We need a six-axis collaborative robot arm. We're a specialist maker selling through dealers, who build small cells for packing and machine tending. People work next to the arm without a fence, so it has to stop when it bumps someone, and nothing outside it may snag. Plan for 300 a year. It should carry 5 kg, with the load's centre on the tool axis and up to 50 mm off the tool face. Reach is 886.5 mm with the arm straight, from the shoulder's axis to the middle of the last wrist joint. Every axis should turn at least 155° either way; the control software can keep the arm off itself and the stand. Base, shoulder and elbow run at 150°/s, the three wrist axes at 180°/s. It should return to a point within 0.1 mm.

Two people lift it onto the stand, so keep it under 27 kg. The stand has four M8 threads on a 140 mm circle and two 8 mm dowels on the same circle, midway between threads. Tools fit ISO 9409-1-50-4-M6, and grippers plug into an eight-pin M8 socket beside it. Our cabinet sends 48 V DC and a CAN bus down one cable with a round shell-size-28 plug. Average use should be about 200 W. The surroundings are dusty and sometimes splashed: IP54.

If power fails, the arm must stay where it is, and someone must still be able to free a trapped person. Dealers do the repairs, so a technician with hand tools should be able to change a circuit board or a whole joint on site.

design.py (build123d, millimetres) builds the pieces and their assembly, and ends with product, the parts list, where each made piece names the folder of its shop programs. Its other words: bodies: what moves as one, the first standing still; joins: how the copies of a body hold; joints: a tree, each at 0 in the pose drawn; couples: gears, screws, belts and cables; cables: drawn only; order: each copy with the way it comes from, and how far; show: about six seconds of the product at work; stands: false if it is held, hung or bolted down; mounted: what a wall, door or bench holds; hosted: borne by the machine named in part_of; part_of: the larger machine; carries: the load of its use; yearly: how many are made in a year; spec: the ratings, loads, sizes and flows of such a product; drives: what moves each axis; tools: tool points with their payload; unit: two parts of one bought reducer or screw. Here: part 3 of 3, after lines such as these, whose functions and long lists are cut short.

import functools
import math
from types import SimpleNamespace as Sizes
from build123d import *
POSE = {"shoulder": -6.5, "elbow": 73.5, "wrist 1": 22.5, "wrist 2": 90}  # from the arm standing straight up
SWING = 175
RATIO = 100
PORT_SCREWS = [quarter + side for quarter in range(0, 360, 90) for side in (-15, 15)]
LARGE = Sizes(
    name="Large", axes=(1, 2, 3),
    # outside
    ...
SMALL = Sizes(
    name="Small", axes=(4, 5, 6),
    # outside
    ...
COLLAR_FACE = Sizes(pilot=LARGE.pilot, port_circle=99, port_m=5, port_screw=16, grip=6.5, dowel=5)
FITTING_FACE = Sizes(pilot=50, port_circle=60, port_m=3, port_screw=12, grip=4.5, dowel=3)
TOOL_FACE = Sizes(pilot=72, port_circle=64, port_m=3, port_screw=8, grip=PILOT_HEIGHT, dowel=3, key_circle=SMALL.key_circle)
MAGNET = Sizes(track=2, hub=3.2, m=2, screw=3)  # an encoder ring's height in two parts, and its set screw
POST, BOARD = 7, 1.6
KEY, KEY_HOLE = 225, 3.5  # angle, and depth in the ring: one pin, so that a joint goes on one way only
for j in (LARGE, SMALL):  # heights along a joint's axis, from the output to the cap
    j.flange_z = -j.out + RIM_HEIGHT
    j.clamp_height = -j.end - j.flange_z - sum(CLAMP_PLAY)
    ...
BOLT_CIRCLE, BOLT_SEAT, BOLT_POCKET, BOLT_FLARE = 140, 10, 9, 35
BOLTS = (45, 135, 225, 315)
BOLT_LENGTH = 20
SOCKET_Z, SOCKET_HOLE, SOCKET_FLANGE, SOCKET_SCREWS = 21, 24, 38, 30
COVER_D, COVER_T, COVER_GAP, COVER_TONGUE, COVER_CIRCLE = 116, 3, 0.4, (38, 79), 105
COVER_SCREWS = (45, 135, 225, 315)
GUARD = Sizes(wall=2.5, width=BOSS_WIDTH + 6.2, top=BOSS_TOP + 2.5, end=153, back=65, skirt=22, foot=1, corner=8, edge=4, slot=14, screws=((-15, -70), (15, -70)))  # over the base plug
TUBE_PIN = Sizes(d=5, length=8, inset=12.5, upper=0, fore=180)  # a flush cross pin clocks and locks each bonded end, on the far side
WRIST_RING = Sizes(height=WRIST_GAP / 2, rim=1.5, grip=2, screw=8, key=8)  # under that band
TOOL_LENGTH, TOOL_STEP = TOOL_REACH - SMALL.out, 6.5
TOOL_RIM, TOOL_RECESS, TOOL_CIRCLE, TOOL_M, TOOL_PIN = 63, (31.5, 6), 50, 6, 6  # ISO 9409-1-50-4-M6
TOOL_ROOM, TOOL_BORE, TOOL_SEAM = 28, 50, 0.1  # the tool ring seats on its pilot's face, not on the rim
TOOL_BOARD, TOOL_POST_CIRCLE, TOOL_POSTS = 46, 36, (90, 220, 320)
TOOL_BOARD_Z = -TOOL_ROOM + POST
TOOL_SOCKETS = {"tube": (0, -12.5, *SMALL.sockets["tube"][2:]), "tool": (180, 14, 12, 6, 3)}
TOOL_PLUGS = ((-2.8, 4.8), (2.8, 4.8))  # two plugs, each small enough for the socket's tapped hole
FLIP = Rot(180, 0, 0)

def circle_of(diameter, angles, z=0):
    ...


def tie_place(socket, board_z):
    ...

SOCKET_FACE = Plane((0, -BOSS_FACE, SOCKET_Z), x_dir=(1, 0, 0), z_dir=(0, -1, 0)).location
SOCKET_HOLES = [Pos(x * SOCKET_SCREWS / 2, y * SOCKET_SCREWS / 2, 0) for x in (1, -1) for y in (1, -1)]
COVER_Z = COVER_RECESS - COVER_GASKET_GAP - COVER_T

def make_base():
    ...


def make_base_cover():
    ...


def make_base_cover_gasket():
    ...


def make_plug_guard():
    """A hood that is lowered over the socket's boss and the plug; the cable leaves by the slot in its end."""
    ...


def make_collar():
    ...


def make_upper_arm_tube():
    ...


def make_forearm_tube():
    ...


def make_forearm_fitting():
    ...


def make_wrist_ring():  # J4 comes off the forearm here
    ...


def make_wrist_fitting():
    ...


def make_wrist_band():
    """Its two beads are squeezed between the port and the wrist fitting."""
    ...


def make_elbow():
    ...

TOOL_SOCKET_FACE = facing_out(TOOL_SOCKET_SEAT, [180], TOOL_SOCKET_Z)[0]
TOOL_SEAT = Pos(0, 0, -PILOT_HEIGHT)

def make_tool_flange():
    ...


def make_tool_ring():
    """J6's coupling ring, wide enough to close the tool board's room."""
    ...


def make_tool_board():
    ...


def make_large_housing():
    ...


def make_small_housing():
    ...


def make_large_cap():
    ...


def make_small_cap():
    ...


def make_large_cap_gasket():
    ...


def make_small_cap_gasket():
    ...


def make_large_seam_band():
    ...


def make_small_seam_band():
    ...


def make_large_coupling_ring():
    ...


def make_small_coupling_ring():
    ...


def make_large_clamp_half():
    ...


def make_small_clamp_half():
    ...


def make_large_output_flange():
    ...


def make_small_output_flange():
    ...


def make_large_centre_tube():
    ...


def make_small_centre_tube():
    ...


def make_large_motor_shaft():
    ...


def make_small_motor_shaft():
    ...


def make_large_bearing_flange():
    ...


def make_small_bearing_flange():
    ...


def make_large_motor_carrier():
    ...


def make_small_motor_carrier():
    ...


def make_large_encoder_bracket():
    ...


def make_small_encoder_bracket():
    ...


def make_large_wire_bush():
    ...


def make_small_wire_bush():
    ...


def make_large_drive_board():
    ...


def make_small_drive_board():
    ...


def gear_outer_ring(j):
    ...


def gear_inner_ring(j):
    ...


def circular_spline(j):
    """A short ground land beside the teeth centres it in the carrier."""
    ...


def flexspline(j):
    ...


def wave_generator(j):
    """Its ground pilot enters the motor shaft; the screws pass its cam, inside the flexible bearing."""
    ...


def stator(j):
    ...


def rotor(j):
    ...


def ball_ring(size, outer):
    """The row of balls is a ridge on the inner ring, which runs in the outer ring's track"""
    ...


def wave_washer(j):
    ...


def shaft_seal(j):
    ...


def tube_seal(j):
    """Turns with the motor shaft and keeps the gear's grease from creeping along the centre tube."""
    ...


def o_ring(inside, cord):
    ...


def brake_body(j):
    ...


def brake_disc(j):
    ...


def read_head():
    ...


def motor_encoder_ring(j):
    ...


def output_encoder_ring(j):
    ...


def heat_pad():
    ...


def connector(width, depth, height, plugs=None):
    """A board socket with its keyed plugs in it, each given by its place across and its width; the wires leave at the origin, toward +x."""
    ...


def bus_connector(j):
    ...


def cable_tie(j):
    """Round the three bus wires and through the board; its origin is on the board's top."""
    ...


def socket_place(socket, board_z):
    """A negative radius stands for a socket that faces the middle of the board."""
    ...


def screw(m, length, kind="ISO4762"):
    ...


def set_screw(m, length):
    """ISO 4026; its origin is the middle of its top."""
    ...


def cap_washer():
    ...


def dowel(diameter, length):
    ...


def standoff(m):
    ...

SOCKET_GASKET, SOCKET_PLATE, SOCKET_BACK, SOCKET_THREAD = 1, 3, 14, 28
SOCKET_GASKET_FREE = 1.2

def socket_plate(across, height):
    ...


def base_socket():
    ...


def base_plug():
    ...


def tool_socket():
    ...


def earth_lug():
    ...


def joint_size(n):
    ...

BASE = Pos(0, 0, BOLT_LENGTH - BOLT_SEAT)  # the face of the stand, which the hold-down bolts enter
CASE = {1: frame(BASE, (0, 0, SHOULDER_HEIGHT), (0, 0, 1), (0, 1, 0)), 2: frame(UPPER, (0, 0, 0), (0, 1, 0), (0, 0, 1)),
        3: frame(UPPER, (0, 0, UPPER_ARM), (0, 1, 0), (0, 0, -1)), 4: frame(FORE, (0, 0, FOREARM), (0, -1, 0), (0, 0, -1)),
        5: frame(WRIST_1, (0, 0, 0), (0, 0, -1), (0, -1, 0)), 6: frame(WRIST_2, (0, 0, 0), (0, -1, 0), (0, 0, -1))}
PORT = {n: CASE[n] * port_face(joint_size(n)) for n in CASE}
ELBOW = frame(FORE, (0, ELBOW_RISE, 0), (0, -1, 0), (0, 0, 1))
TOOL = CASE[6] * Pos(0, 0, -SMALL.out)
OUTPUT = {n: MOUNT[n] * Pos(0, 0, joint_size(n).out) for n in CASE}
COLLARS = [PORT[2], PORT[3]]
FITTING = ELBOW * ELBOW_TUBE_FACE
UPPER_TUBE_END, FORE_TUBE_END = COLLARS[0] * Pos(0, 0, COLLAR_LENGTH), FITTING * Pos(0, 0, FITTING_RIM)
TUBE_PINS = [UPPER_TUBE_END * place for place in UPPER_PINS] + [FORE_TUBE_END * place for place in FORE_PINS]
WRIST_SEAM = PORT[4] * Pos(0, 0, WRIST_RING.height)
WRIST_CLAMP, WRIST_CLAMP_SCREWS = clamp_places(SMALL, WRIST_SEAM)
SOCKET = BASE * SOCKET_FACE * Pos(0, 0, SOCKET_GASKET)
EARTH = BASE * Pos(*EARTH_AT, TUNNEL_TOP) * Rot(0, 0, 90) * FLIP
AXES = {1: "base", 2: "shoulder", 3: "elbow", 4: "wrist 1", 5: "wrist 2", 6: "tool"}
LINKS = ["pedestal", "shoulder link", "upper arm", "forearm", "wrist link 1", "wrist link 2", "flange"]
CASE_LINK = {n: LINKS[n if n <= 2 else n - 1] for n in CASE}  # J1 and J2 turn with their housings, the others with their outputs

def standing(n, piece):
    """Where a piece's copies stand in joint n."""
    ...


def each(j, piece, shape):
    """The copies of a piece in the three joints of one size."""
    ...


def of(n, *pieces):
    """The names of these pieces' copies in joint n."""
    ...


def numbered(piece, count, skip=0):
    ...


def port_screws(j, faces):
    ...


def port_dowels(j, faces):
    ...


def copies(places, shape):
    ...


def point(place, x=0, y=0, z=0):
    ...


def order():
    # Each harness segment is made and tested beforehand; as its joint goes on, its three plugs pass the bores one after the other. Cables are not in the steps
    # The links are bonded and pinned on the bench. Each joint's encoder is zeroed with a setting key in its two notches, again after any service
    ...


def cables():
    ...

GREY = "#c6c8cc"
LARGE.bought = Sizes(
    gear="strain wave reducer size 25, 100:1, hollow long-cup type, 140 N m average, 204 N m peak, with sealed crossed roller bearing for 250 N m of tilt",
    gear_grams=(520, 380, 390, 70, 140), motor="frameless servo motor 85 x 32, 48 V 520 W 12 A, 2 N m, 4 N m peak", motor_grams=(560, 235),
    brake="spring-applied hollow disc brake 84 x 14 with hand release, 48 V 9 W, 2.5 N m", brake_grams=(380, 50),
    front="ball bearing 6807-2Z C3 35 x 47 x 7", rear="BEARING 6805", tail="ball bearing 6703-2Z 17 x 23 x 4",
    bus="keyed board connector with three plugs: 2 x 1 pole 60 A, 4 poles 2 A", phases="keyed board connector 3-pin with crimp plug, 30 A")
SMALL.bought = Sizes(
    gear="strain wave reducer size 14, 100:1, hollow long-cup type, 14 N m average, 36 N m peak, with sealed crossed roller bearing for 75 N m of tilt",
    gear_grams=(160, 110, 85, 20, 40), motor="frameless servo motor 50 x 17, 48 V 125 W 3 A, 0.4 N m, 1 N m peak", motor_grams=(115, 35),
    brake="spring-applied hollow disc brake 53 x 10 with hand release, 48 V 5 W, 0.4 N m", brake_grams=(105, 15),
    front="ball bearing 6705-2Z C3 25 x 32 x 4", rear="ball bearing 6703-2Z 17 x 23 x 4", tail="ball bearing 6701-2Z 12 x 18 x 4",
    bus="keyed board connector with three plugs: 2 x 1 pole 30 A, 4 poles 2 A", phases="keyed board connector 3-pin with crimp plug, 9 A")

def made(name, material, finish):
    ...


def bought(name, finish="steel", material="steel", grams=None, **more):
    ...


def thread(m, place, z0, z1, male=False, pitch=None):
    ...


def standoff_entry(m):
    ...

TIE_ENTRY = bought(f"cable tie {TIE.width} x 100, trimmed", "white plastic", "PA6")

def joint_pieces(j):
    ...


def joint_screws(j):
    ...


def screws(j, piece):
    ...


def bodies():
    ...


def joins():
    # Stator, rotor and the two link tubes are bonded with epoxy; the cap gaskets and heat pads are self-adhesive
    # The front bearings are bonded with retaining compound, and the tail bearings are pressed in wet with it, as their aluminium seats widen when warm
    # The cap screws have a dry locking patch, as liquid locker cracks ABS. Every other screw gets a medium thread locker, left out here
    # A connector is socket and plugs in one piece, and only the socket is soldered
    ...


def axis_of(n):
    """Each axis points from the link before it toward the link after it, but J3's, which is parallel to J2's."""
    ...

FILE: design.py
def joints():
    # The ranges are limits in the controller, which also keeps the folded arm off itself; there are no hard stops
    return [*({"name": AXES[n], "type": "hinge", "on": LINKS[n - 1], "moves": LINKS[n], "at": point(CASE[n]), "axis": axis_of(n),
               "range": [-SWING - zero, SWING - zero]} for n in CASE for zero in [POSE.get(AXES[n], 0) * (-1 if n == 5 else 1)]),
            *({"name": f"{AXES[n]} motor", "type": "hinge", "on": CASE_LINK[n], "moves": f"{AXES[n]} rotor", "at": point(CASE[n]), "axis": axis_of(n)} for n in CASE)]


if __name__ == "__main__":
    assembly = Compound(children=[
        BASE * make_base(),  # Base-1
        BASE * Pos(0, 0, COVER_Z) * make_base_cover(),  # Base cover-1
        BASE * Pos(0, 0, COVER_Z + COVER_T) * make_base_cover_gasket(),  # Base cover gasket-1
        *copies([BASE * place * FLIP for place in circle_of(COVER_CIRCLE, COVER_SCREWS, COVER_Z + 0.2)], screw(3, 8, "ISO10642")),  # Cover screw
        *copies([BASE * place for place in circle_of(BOLT_CIRCLE, BOLTS, BOLT_SEAT)], screw(8, BOLT_LENGTH)),  # Hold-down bolt
        BASE * SOCKET_FACE * socket_plate(SOCKET_FLANGE, SOCKET_GASKET_FREE),  # Socket gasket-1
        SOCKET * base_socket(),  # Base socket-1
        *copies([SOCKET * Pos(0, 0, SOCKET_PLATE) * place for place in SOCKET_HOLES], screw(3, 8, "ISO7380")),  # Socket screw
        SOCKET * base_plug(),  # Base plug-1
        BASE * make_plug_guard(),  # Plug guard-1
        *copies([BASE * Pos(x, y, GUARD.top) for x, y in GUARD.screws], screw(3, 8, "ISO7380")),  # Guard screw
        EARTH * earth_lug(),  # Earth lug-1
        EARTH * Pos(0, 0, 0.8) * screw(3, 5),  # Earth screw-1
        *copies(COLLARS, make_collar()),  # Collar
        *copies(port_screws(COLLAR_FACE, COLLARS), screw(COLLAR_FACE.port_m, COLLAR_FACE.port_screw)),  # Collar screw
        *copies(port_dowels(COLLAR_FACE, COLLARS), dowel(COLLAR_FACE.dowel, 2 * COLLAR_FACE.dowel)),  # Collar dowel
        UPPER_TUBE_END * make_upper_arm_tube(),  # Upper arm tube-1
        *copies([place * Pos(0, 0, -TUBE_PIN.length - 0.1) for place in TUBE_PINS], dowel(TUBE_PIN.d, TUBE_PIN.length)),  # Tube pin
        ELBOW * make_elbow(),  # Elbow-1
        FITTING * make_forearm_fitting(),  # Forearm fitting-1
        *copies(port_screws(FITTING_FACE, [FITTING]), screw(FITTING_FACE.port_m, FITTING_FACE.port_screw)),  # Forearm fitting screw
        *copies(port_dowels(FITTING_FACE, [FITTING]), dowel(FITTING_FACE.dowel, 2 * FITTING_FACE.dowel)),  # Forearm fitting dowel
        FORE_TUBE_END * make_forearm_tube(),  # Forearm tube-1
        PORT[4] * make_wrist_fitting(),  # Wrist fitting-1
        PORT[4] * make_wrist_ring(),  # Wrist ring-1
        PORT[4] * make_wrist_band(),  # Wrist band-1
        *copies([PORT[4] * place for place in circle_of(SMALL.port_circle, PORT_SCREWS, WRIST_RING.grip)], screw(SMALL.port_m, WRIST_RING.screw, "ISO7380")),  # Wrist ring screw
        *copies(port_dowels(SMALL, [PORT[4]]), dowel(SMALL.dowel, 2 * SMALL.dowel)),  # Wrist ring dowel
        WRIST_SEAM * circle_of(SMALL.key_circle, [KEY], -SMALL.dowel)[0] * dowel(SMALL.dowel, WRIST_RING.key),  # Wrist key pin-1
        *copies(WRIST_CLAMP_SCREWS, screw(*joint_screws(SMALL)["clamp screw"])),  # Wrist clamp screw
        TOOL * make_tool_flange(),  # Tool flange-1
        OUTPUT[6] * make_tool_ring(),  # Tool ring-1
        *copies(port_screws(TOOL_FACE, [TOOL * TOOL_SEAT]), screw(TOOL_FACE.port_m, TOOL_FACE.port_screw, "ISO7380")),  # Tool ring screw
        *copies(port_dowels(TOOL_FACE, [TOOL * TOOL_SEAT]), dowel(TOOL_FACE.dowel, 2 * TOOL_FACE.dowel)),  # Tool ring dowel
        TOOL * TOOL_SOCKET_FACE * tool_socket(),  # Tool socket-1
        TOOL * Pos(0, 0, TOOL_BOARD_Z) * make_tool_board(),  # Tool board-1
        *copies([TOOL * place for place in circle_of(TOOL_POST_CIRCLE, TOOL_POSTS, -TOOL_ROOM)], standoff(SMALL.post_m)),  # Tool standoff
        *copies([TOOL * place for place in circle_of(TOOL_POST_CIRCLE, TOOL_POSTS, TOOL_BOARD_Z + BOARD)], screw(*joint_screws(SMALL)["board screw"])),  # Tool board screw
        TOOL * socket_place(TOOL_SOCKETS["tube"], TOOL_BOARD_Z) * bus_connector(SMALL),  # Tool bus connector-1
        TOOL * socket_place(TOOL_SOCKETS["tool"], TOOL_BOARD_Z) * connector(*TOOL_SOCKETS["tool"][2:], TOOL_PLUGS),  # Tool lead connector-1
        TOOL * tie_place(TOOL_SOCKETS["tube"], TOOL_BOARD_Z) * cable_tie(SMALL),  # Tool cable tie-1
        *each(LARGE, "housing", make_large_housing()),  # Large housing
        *each(LARGE, "cap", make_large_cap()),  # Large cap
        *each(LARGE, "cap gasket", make_large_cap_gasket()),  # Large cap gasket
        *each(LARGE, "seam band", make_large_seam_band()),  # Large seam band
        *each(LARGE, "coupling ring", make_large_coupling_ring()),  # Large coupling ring
        *each(LARGE, "output flange", make_large_output_flange()),  # Large output flange
        *each(LARGE, "centre tube", make_large_centre_tube()),  # Large centre tube
        *each(LARGE, "motor shaft", make_large_motor_shaft()),  # Large motor shaft
        *each(LARGE, "bearing flange", make_large_bearing_flange()),  # Large bearing flange
        *each(LARGE, "motor carrier", make_large_motor_carrier()),  # Large motor carrier
        *each(LARGE, "encoder bracket", make_large_encoder_bracket()),  # Large encoder bracket
        *each(LARGE, "clamp half", make_large_clamp_half()),  # Large clamp half
        *each(LARGE, "wire bush", make_large_wire_bush()),  # Large wire bush
        *each(LARGE, "drive board", make_large_drive_board()),  # Large drive board
        *each(LARGE, "output bearing outer ring", gear_outer_ring(LARGE)),  # Large output bearing outer ring
        *each(LARGE, "output bearing inner ring", gear_inner_ring(LARGE)),  # Large output bearing inner ring
        *each(LARGE, "circular spline", circular_spline(LARGE)),  # Large circular spline
        *each(LARGE, "flexspline", flexspline(LARGE)),  # Large flexspline
        *each(LARGE, "wave generator", wave_generator(LARGE)),  # Large wave generator
        *each(LARGE, "stator", stator(LARGE)),  # Large stator
        *each(LARGE, "rotor", rotor(LARGE)),  # Large rotor
        *each(LARGE, "brake", brake_body(LARGE)),  # Large brake
        *each(LARGE, "brake disc", brake_disc(LARGE)),  # Large brake disc
        *each(LARGE, "front bearing outer ring", ball_ring(LARGE.front, True)),  # Large front bearing outer ring
        *each(LARGE, "front bearing inner ring", ball_ring(LARGE.front, False)),  # Large front bearing inner ring
        *each(LARGE, "rear bearing outer ring", ball_ring(LARGE.rear, True)),  # Large rear bearing outer ring
        *each(LARGE, "rear bearing inner ring", ball_ring(LARGE.rear, False)),  # Large rear bearing inner ring
        *each(LARGE, "tail bearing outer ring", ball_ring(LARGE.tail_bearing, True)),  # Large tail bearing outer ring
        *each(LARGE, "tail bearing inner ring", ball_ring(LARGE.tail_bearing, False)),  # Large tail bearing inner ring
        *each(LARGE, "wave washer", wave_washer(LARGE)),  # Large wave washer
        *each(LARGE, "shaft seal", shaft_seal(LARGE)),  # Large shaft seal
        *each(LARGE, "tube seal", tube_seal(LARGE)),  # Large tube seal
        *each(LARGE, "O-ring", o_ring(*LARGE.o_ring)),  # Large O-ring
        *each(LARGE, "flange O-ring", o_ring(*LARGE.out_o_ring)),  # Large flange O-ring
        *each(LARGE, "motor encoder ring", motor_encoder_ring(LARGE)),  # Large motor encoder ring

        *each(LARGE, "output encoder ring", output_encoder_ring(LARGE)),  # Large output encoder ring
        *each(LARGE, "motor encoder screw", set_screw(MAGNET.m, MAGNET.screw)),  # Large motor encoder screw
        *each(LARGE, "output encoder screw", set_screw(MAGNET.m, MAGNET.screw)),  # Large output encoder screw
        *each(LARGE, "read head", read_head()),  # Large read head
        *each(LARGE, "heat pad", heat_pad()),  # Large heat pad
        *each(LARGE, "bus connector", bus_connector(LARGE)),  # Large bus connector
        *each(LARGE, "motor connector", connector(*LARGE.sockets["motor"][2:])),  # Large motor connector
        *each(LARGE, "brake connector", connector(*LARGE.sockets["brake"][2:])),  # Large brake connector
        *each(LARGE, "encoder connector", connector(*LARGE.sockets["motor encoder"][2:])),  # Large encoder connector
        *each(LARGE, "standoff", standoff(LARGE.post_m)),  # Large standoff
        *each(LARGE, "key pin", dowel(LARGE.dowel, LARGE.key)),  # Large key pin
        *each(LARGE, "ring dowel", dowel(LARGE.dowel, 2 * LARGE.dowel)),  # Large ring dowel
        *each(LARGE, "gear pin", dowel(*LARGE.gear_pin)),  # Large gear pin
        *each(LARGE, "cable tie", cable_tie(LARGE)),  # Large cable tie
        *each(LARGE, "cap washer", cap_washer()),  # Large cap washer
        *screws(LARGE, "gear screw"),  # Large gear screw
        *screws(LARGE, "output screw"),  # Large output screw
        *screws(LARGE, "clamp screw"),  # Large clamp screw
        *screws(LARGE, "ring screw"),  # Large ring screw
        *screws(LARGE, "shaft screw"),  # Large shaft screw
        *screws(LARGE, "brake screw"),  # Large brake screw
        *screws(LARGE, "head screw"),  # Large head screw
        *screws(LARGE, "board screw"),  # Large board screw
        *screws(LARGE, "cap screw"),  # Large cap screw
        *each(SMALL, "housing", make_small_housing()),  # Small housing
        *each(SMALL, "cap", make_small_cap()),  # Small cap
        *each(SMALL, "cap gasket", make_small_cap_gasket()),  # Small cap gasket
        *each(SMALL, "seam band", make_small_seam_band()),  # Small seam band
        *each(SMALL, "coupling ring", make_small_coupling_ring()),  # Small coupling ring
        *each(SMALL, "output flange", make_small_output_flange()),  # Small output flange
        *each(SMALL, "centre tube", make_small_centre_tube()),  # Small centre tube
        *each(SMALL, "motor shaft", make_small_motor_shaft()),  # Small motor shaft
        *each(SMALL, "bearing flange", make_small_bearing_flange()),  # Small bearing flange
        *each(SMALL, "motor carrier", make_small_motor_carrier()),  # Small motor carrier
        *each(SMALL, "encoder bracket", make_small_encoder_bracket()),  # Small encoder bracket
        *copies([place for n in SMALL.axes for place in standing(n, "clamp half")] + WRIST_CLAMP, make_small_clamp_half()),  # Small clamp half
        *each(SMALL, "wire bush", make_small_wire_bush()),  # Small wire bush
        *each(SMALL, "drive board", make_small_drive_board()),  # Small drive board
        *each(SMALL, "output bearing outer ring", gear_outer_ring(SMALL)),  # Small output bearing outer ring
        *each(SMALL, "output bearing inner ring", gear_inner_ring(SMALL)),  # Small output bearing inner ring
        *each(SMALL, "circular spline", circular_spline(SMALL)),  # Small circular spline
        *each(SMALL, "flexspline", flexspline(SMALL)),  # Small flexspline
        *each(SMALL, "wave generator", wave_generator(SMALL)),  # Small wave generator
        *each(SMALL, "stator", stator(SMALL)),  # Small stator
        *each(SMALL, "rotor", rotor(SMALL)),  # Small rotor
        *each(SMALL, "brake", brake_body(SMALL)),  # Small brake
        *each(SMALL, "brake disc", brake_disc(SMALL)),  # Small brake disc
        *each(SMALL, "front bearing outer ring", ball_ring(SMALL.front, True)),  # Small front bearing outer ring
        *each(SMALL, "front bearing inner ring", ball_ring(SMALL.front, False)),  # Small front bearing inner ring
        *each(SMALL, "rear bearing outer ring", ball_ring(SMALL.rear, True)),  # Small rear bearing outer ring
        *each(SMALL, "rear bearing inner ring", ball_ring(SMALL.rear, False)),  # Small rear bearing inner ring
        *each(SMALL, "tail bearing outer ring", ball_ring(SMALL.tail_bearing, True)),  # Small tail bearing outer ring
        *each(SMALL, "tail bearing inner ring", ball_ring(SMALL.tail_bearing, False)),  # Small tail bearing inner ring
        *each(SMALL, "wave washer", wave_washer(SMALL)),  # Small wave washer
        *each(SMALL, "shaft seal", shaft_seal(SMALL)),  # Small shaft seal
        *each(SMALL, "tube seal", tube_seal(SMALL)),  # Small tube seal
        *each(SMALL, "O-ring", o_ring(*SMALL.o_ring)),  # Small O-ring
        *each(SMALL, "flange O-ring", o_ring(*SMALL.out_o_ring)),  # Small flange O-ring
        *each(SMALL, "motor encoder ring", motor_encoder_ring(SMALL)),  # Small motor encoder ring
        *each(SMALL, "output encoder ring", output_encoder_ring(SMALL)),  # Small output encoder ring
        *each(SMALL, "motor encoder screw", set_screw(MAGNET.m, MAGNET.screw)),  # Small motor encoder screw
        *each(SMALL, "output encoder screw", set_screw(MAGNET.m, MAGNET.screw)),  # Small output encoder screw
        *each(SMALL, "read head", read_head()),  # Small read head
        *each(SMALL, "bus connector", bus_connector(SMALL)),  # Small bus connector
        *each(SMALL, "motor connector", connector(*SMALL.sockets["motor"][2:])),  # Small motor connector
        *each(SMALL, "brake connector", connector(*SMALL.sockets["brake"][2:])),  # Small brake connector
        *each(SMALL, "encoder connector", connector(*SMALL.sockets["motor encoder"][2:])),  # Small encoder connector
        *each(SMALL, "standoff", standoff(SMALL.post_m)),  # Small standoff
        *each(SMALL, "key pin", dowel(SMALL.dowel, SMALL.key)),  # Small key pin
        *each(SMALL, "ring dowel", dowel(SMALL.dowel, 2 * SMALL.dowel)),  # Small ring dowel
        *each(SMALL, "gear pin", dowel(*SMALL.gear_pin)),  # Small gear pin
        *each(SMALL, "cable tie", cable_tie(SMALL)),  # Small cable tie
        *each(SMALL, "cap washer", cap_washer()),  # Small cap washer
        *screws(SMALL, "gear screw"),  # Small gear screw
        *screws(SMALL, "output screw"),  # Small output screw
        *screws(SMALL, "clamp screw"),  # Small clamp screw
        *screws(SMALL, "ring screw"),  # Small ring screw
        *screws(SMALL, "shaft screw"),  # Small shaft screw
        *screws(SMALL, "brake screw"),  # Small brake screw
        *screws(SMALL, "head screw"),  # Small head screw
        *screws(SMALL, "board screw"),  # Small board screw
        *screws(SMALL, "cap screw"),  # Small cap screw
    ])

product = {
    "name": "Six-axis collaborative robot arm, 5 kg, 886.5 mm",
    "yearly": 300,
    "pieces": {
        **joint_pieces(LARGE), **joint_pieces(SMALL),
        **{name: made(name, material, f"{GREY} paint") for name, material in (
            ("Base", "aluminium A356"), ("Elbow", "aluminium A356"), ("Collar", "aluminium 6061-T6"), ("Upper arm tube", "aluminium 6061-T6"),
            ("Forearm tube", "aluminium 6061-T6"), ("Forearm fitting", "aluminium 6061-T6"))},
        "Wrist ring": made("Wrist ring", "aluminium 6061-T6", "aluminium"), "Wrist fitting": made("Wrist fitting", "aluminium 7075-T6", "aluminium"),
        "Wrist band": made("Wrist band", "rubber EPDM", f"{GREY} plastic"), "Wrist clamp screw": {"bought": f"ISO4762 M{SMALL.clamp_m}x{SMALL.clamp_screw}"},
        "Wrist ring screw": {"bought": f"ISO7380 M{SMALL.port_m}x{WRIST_RING.screw}"}, "Wrist ring dowel": {"bought": f"ISO2338 {SMALL.dowel}x{2 * SMALL.dowel}"},
        "Wrist key pin": {"bought": f"ISO2338 {SMALL.dowel}x{WRIST_RING.key}"}, "Tube pin": {"bought": f"ISO2338 {TUBE_PIN.d}x{TUBE_PIN.length}"},
        "Base cover": made("Base cover", "aluminium 5052-H32", "aluminium"), "Base cover gasket": made("Base cover gasket", "rubber NBR", "black rubber"),
        "Tool flange": made("Tool flange", "aluminium 6061-T6", "aluminium"), "Tool ring": made("Tool ring", "aluminium 6061-T6", "aluminium"),
        "Tool ring screw": {"bought": f"ISO7380 M{TOOL_FACE.port_m}x{TOOL_FACE.port_screw}"}, "Tool ring dowel": {"bought": f"ISO2338 {TOOL_FACE.dowel}x{2 * TOOL_FACE.dowel}"},
        "Tool board": made("Tool board", "FR4", "green plastic"),
        "Cover screw": {"bought": "ISO10642 M3x8"}, "Socket screw": {"bought": "ISO7380 M3x8", "finish": "stainless steel"}, "Earth screw": {"bought": "ISO4762 M3x5"},
        "Hold-down bolt": {"bought": f"ISO4762 M8x{BOLT_LENGTH}", "finish": "blackened steel", "hosted": True},
        "Collar screw": {"bought": f"ISO4762 M{COLLAR_FACE.port_m}x{COLLAR_FACE.port_screw}", "finish": "blackened steel"},
        "Forearm fitting screw": {"bought": f"ISO4762 M{FITTING_FACE.port_m}x{FITTING_FACE.port_screw}"},
        "Collar dowel": {"bought": f"ISO2338 {COLLAR_FACE.dowel}x{2 * COLLAR_FACE.dowel}"},
        "Forearm fitting dowel": {"bought": f"ISO2338 {FITTING_FACE.dowel}x{2 * FITTING_FACE.dowel}"},
        "Base socket": bought("circular flange socket, shell 28, 3 pins 50 A and 4 pins 5 A", "chrome", "zinc", 45, threads=[thread(SOCKET_THREAD, Pos(), 14, 4, True, 1.5)]),
        "Socket gasket": bought("flange gasket for a shell 28 socket", "black rubber", "rubber NBR"),
        "Base plug": bought("circular cable plug, shell 28, 3 pins 50 A and 4 pins 5 A, with cable clamp", "chrome", "zinc", 90, threads=[thread(SOCKET_THREAD, Pos(), 4.5, 14, False, 1.5)]),
        "Earth lug": bought("crimp ring terminal M3", "tin", "copper"),
        "Plug guard": made("Plug guard", "ABS", f"{GREY} plastic"), "Guard screw": {"bought": "ISO7380 M3x8", "finish": "stainless steel"},
        "Tool socket": bought("M8 panel socket, 8 pins, with sealing ring and screw cap", "chrome", "brass", 10, threads=[thread(8, Pos(), 0, -10, True, 1)]),
        "Tool standoff": standoff_entry(SMALL.post_m), "Tool board screw": {"bought": f"ISO7380 M{SMALL.post_m}x6"},
        "Tool bus connector": bought(SMALL.bought.bus, "yellow plastic", "PA6"), "Tool cable tie": TIE_ENTRY,
        "Tool lead connector": bought("keyed board connector 8-pin 1 mm with two 4-pin plugs", "white plastic", "PA6")},
    "bodies": bodies(),
    "joins": joins(),
    "joints": joints(),
    "couples": [{"follows": f"{AXES[n]} motor", "drive": AXES[n], "ratio": RATIO if n <= 2 else -RATIO, "between": of(n, "wave generator", "flexspline"), "unit": True} for n in CASE],
    "drives": [{"joint": AXES[n], "by": of(n, "stator", "rotor"), "rated": joint_size(n).rated, "peak": joint_size(n).peak, "speed": joint_size(n).speed, "brake": True} for n in CASE],
    "tools": [{"on": "Tool flange-1", "at": point(TOOL, z=-TOOL_LENGTH), "payload_kg": 5}],
    # Supply: three 48 V rails from the control cabinet, by the black cable, the base plug and the base socket. The green wire earths the base.
    #   The split, its pins and the hold-to-run key are still to be agreed with the cabinet's designers.
    #   Motor rail: 25 A fuse and braking chopper in the cabinet, whose capacitors give 50 A for a moment; the controller plans each move within this power.
    #   Brake rail: 2 A fuse; it feeds only the six brake coils (0.9 A), and nothing in the arm can feed it.
    #   Logic rail: 2 A fuse; controllers, encoders, CAN and the tool (0.5 A).
    # Stop: the cabinet's and the pendant's buttons open two relays in series, in the motor rail and in the brake rail; the springs close the brakes whatever the drives do.
    #   The logic rail stays on, so the angles are kept and the tool holds its load. With the motor rail off, a hold-to-run key on the cabinet feeds the brake rail
    #   to free one axis; with no power at all, the cap comes off and the brake's hand release is pressed.
    # Bus: seven segments run from board to board. Red is the motor rail and black 0 V, in PTFE wire: 4 mm2 with 60 A plugs as far as J3, and 1.5 mm2 with 30 A plugs
    #   for the wrist's 22.5 A peak; the fuse guards both. White has four cores: logic rail, brake rail and the CAN pair.
    # Rails on each board, from two step-down converters on the logic rail: 12 V, 0.6 A for the gate drivers or the tool; 3.3 V, 0.15 A for controller, CAN and encoders.
    # Each motor: the board's three half bridges, by the yellow, blue and brown phase wires (24 A peak on J1 to J3, 7.5 A on J4 to J6).
    #   Each phase's shunt is read by an amplifier of its own, on the 3.3 V rail.
    # Each brake: the brake rail and a low-side switch on the board, which holds it open at a third of its power, by the orange twin lead.
    # Each read head: an SPI input, by its grey flat lead.
    # Tool socket: 12 V, 0.5 A, two outputs and two inputs from the tool board, by the grey lead.
    "cables": cables(),
    "order": order(),
    "show": [
        {"move": {"base": -35, "shoulder": 35, "elbow": 25, "wrist 1": -60}, "seconds": 1.2},
        {"move": {"shoulder": 45, "elbow": 27, "wrist 1": -72, "tool": -90}, "seconds": 0.7},
        {"move": {"shoulder": 10, "elbow": 0, "wrist 1": -10}, "seconds": 0.7},
        {"move": {"base": 100, "wrist 2": 45, "tool": 100}, "seconds": 1.4},
        {"move": {"shoulder": 40, "elbow": 10, "wrist 1": -50, "wrist 2": 0}, "seconds": 0.8},
        {"move": {"base": 0, "shoulder": 0, "elbow": 0, "wrist 1": 0, "tool": 0}, "seconds": 1.4}],
    "carries": [{"on": ["Tool flange-1"], "newtons": 50}],
    "stands": False,
    "part_of": "robot cell, to whose stand it is bolted",
    "mounted": ["Base-1", *numbered("Hold-down bolt", 4)],
    "spec": {"grams": 24000, "volts": 48, "watts": 200, "ip": 54, "mates": [["Tool flange-1", f"PCD {TOOL_CIRCLE}"], ["Base-1", f"PCD {BOLT_CIRCLE}"]]},
}
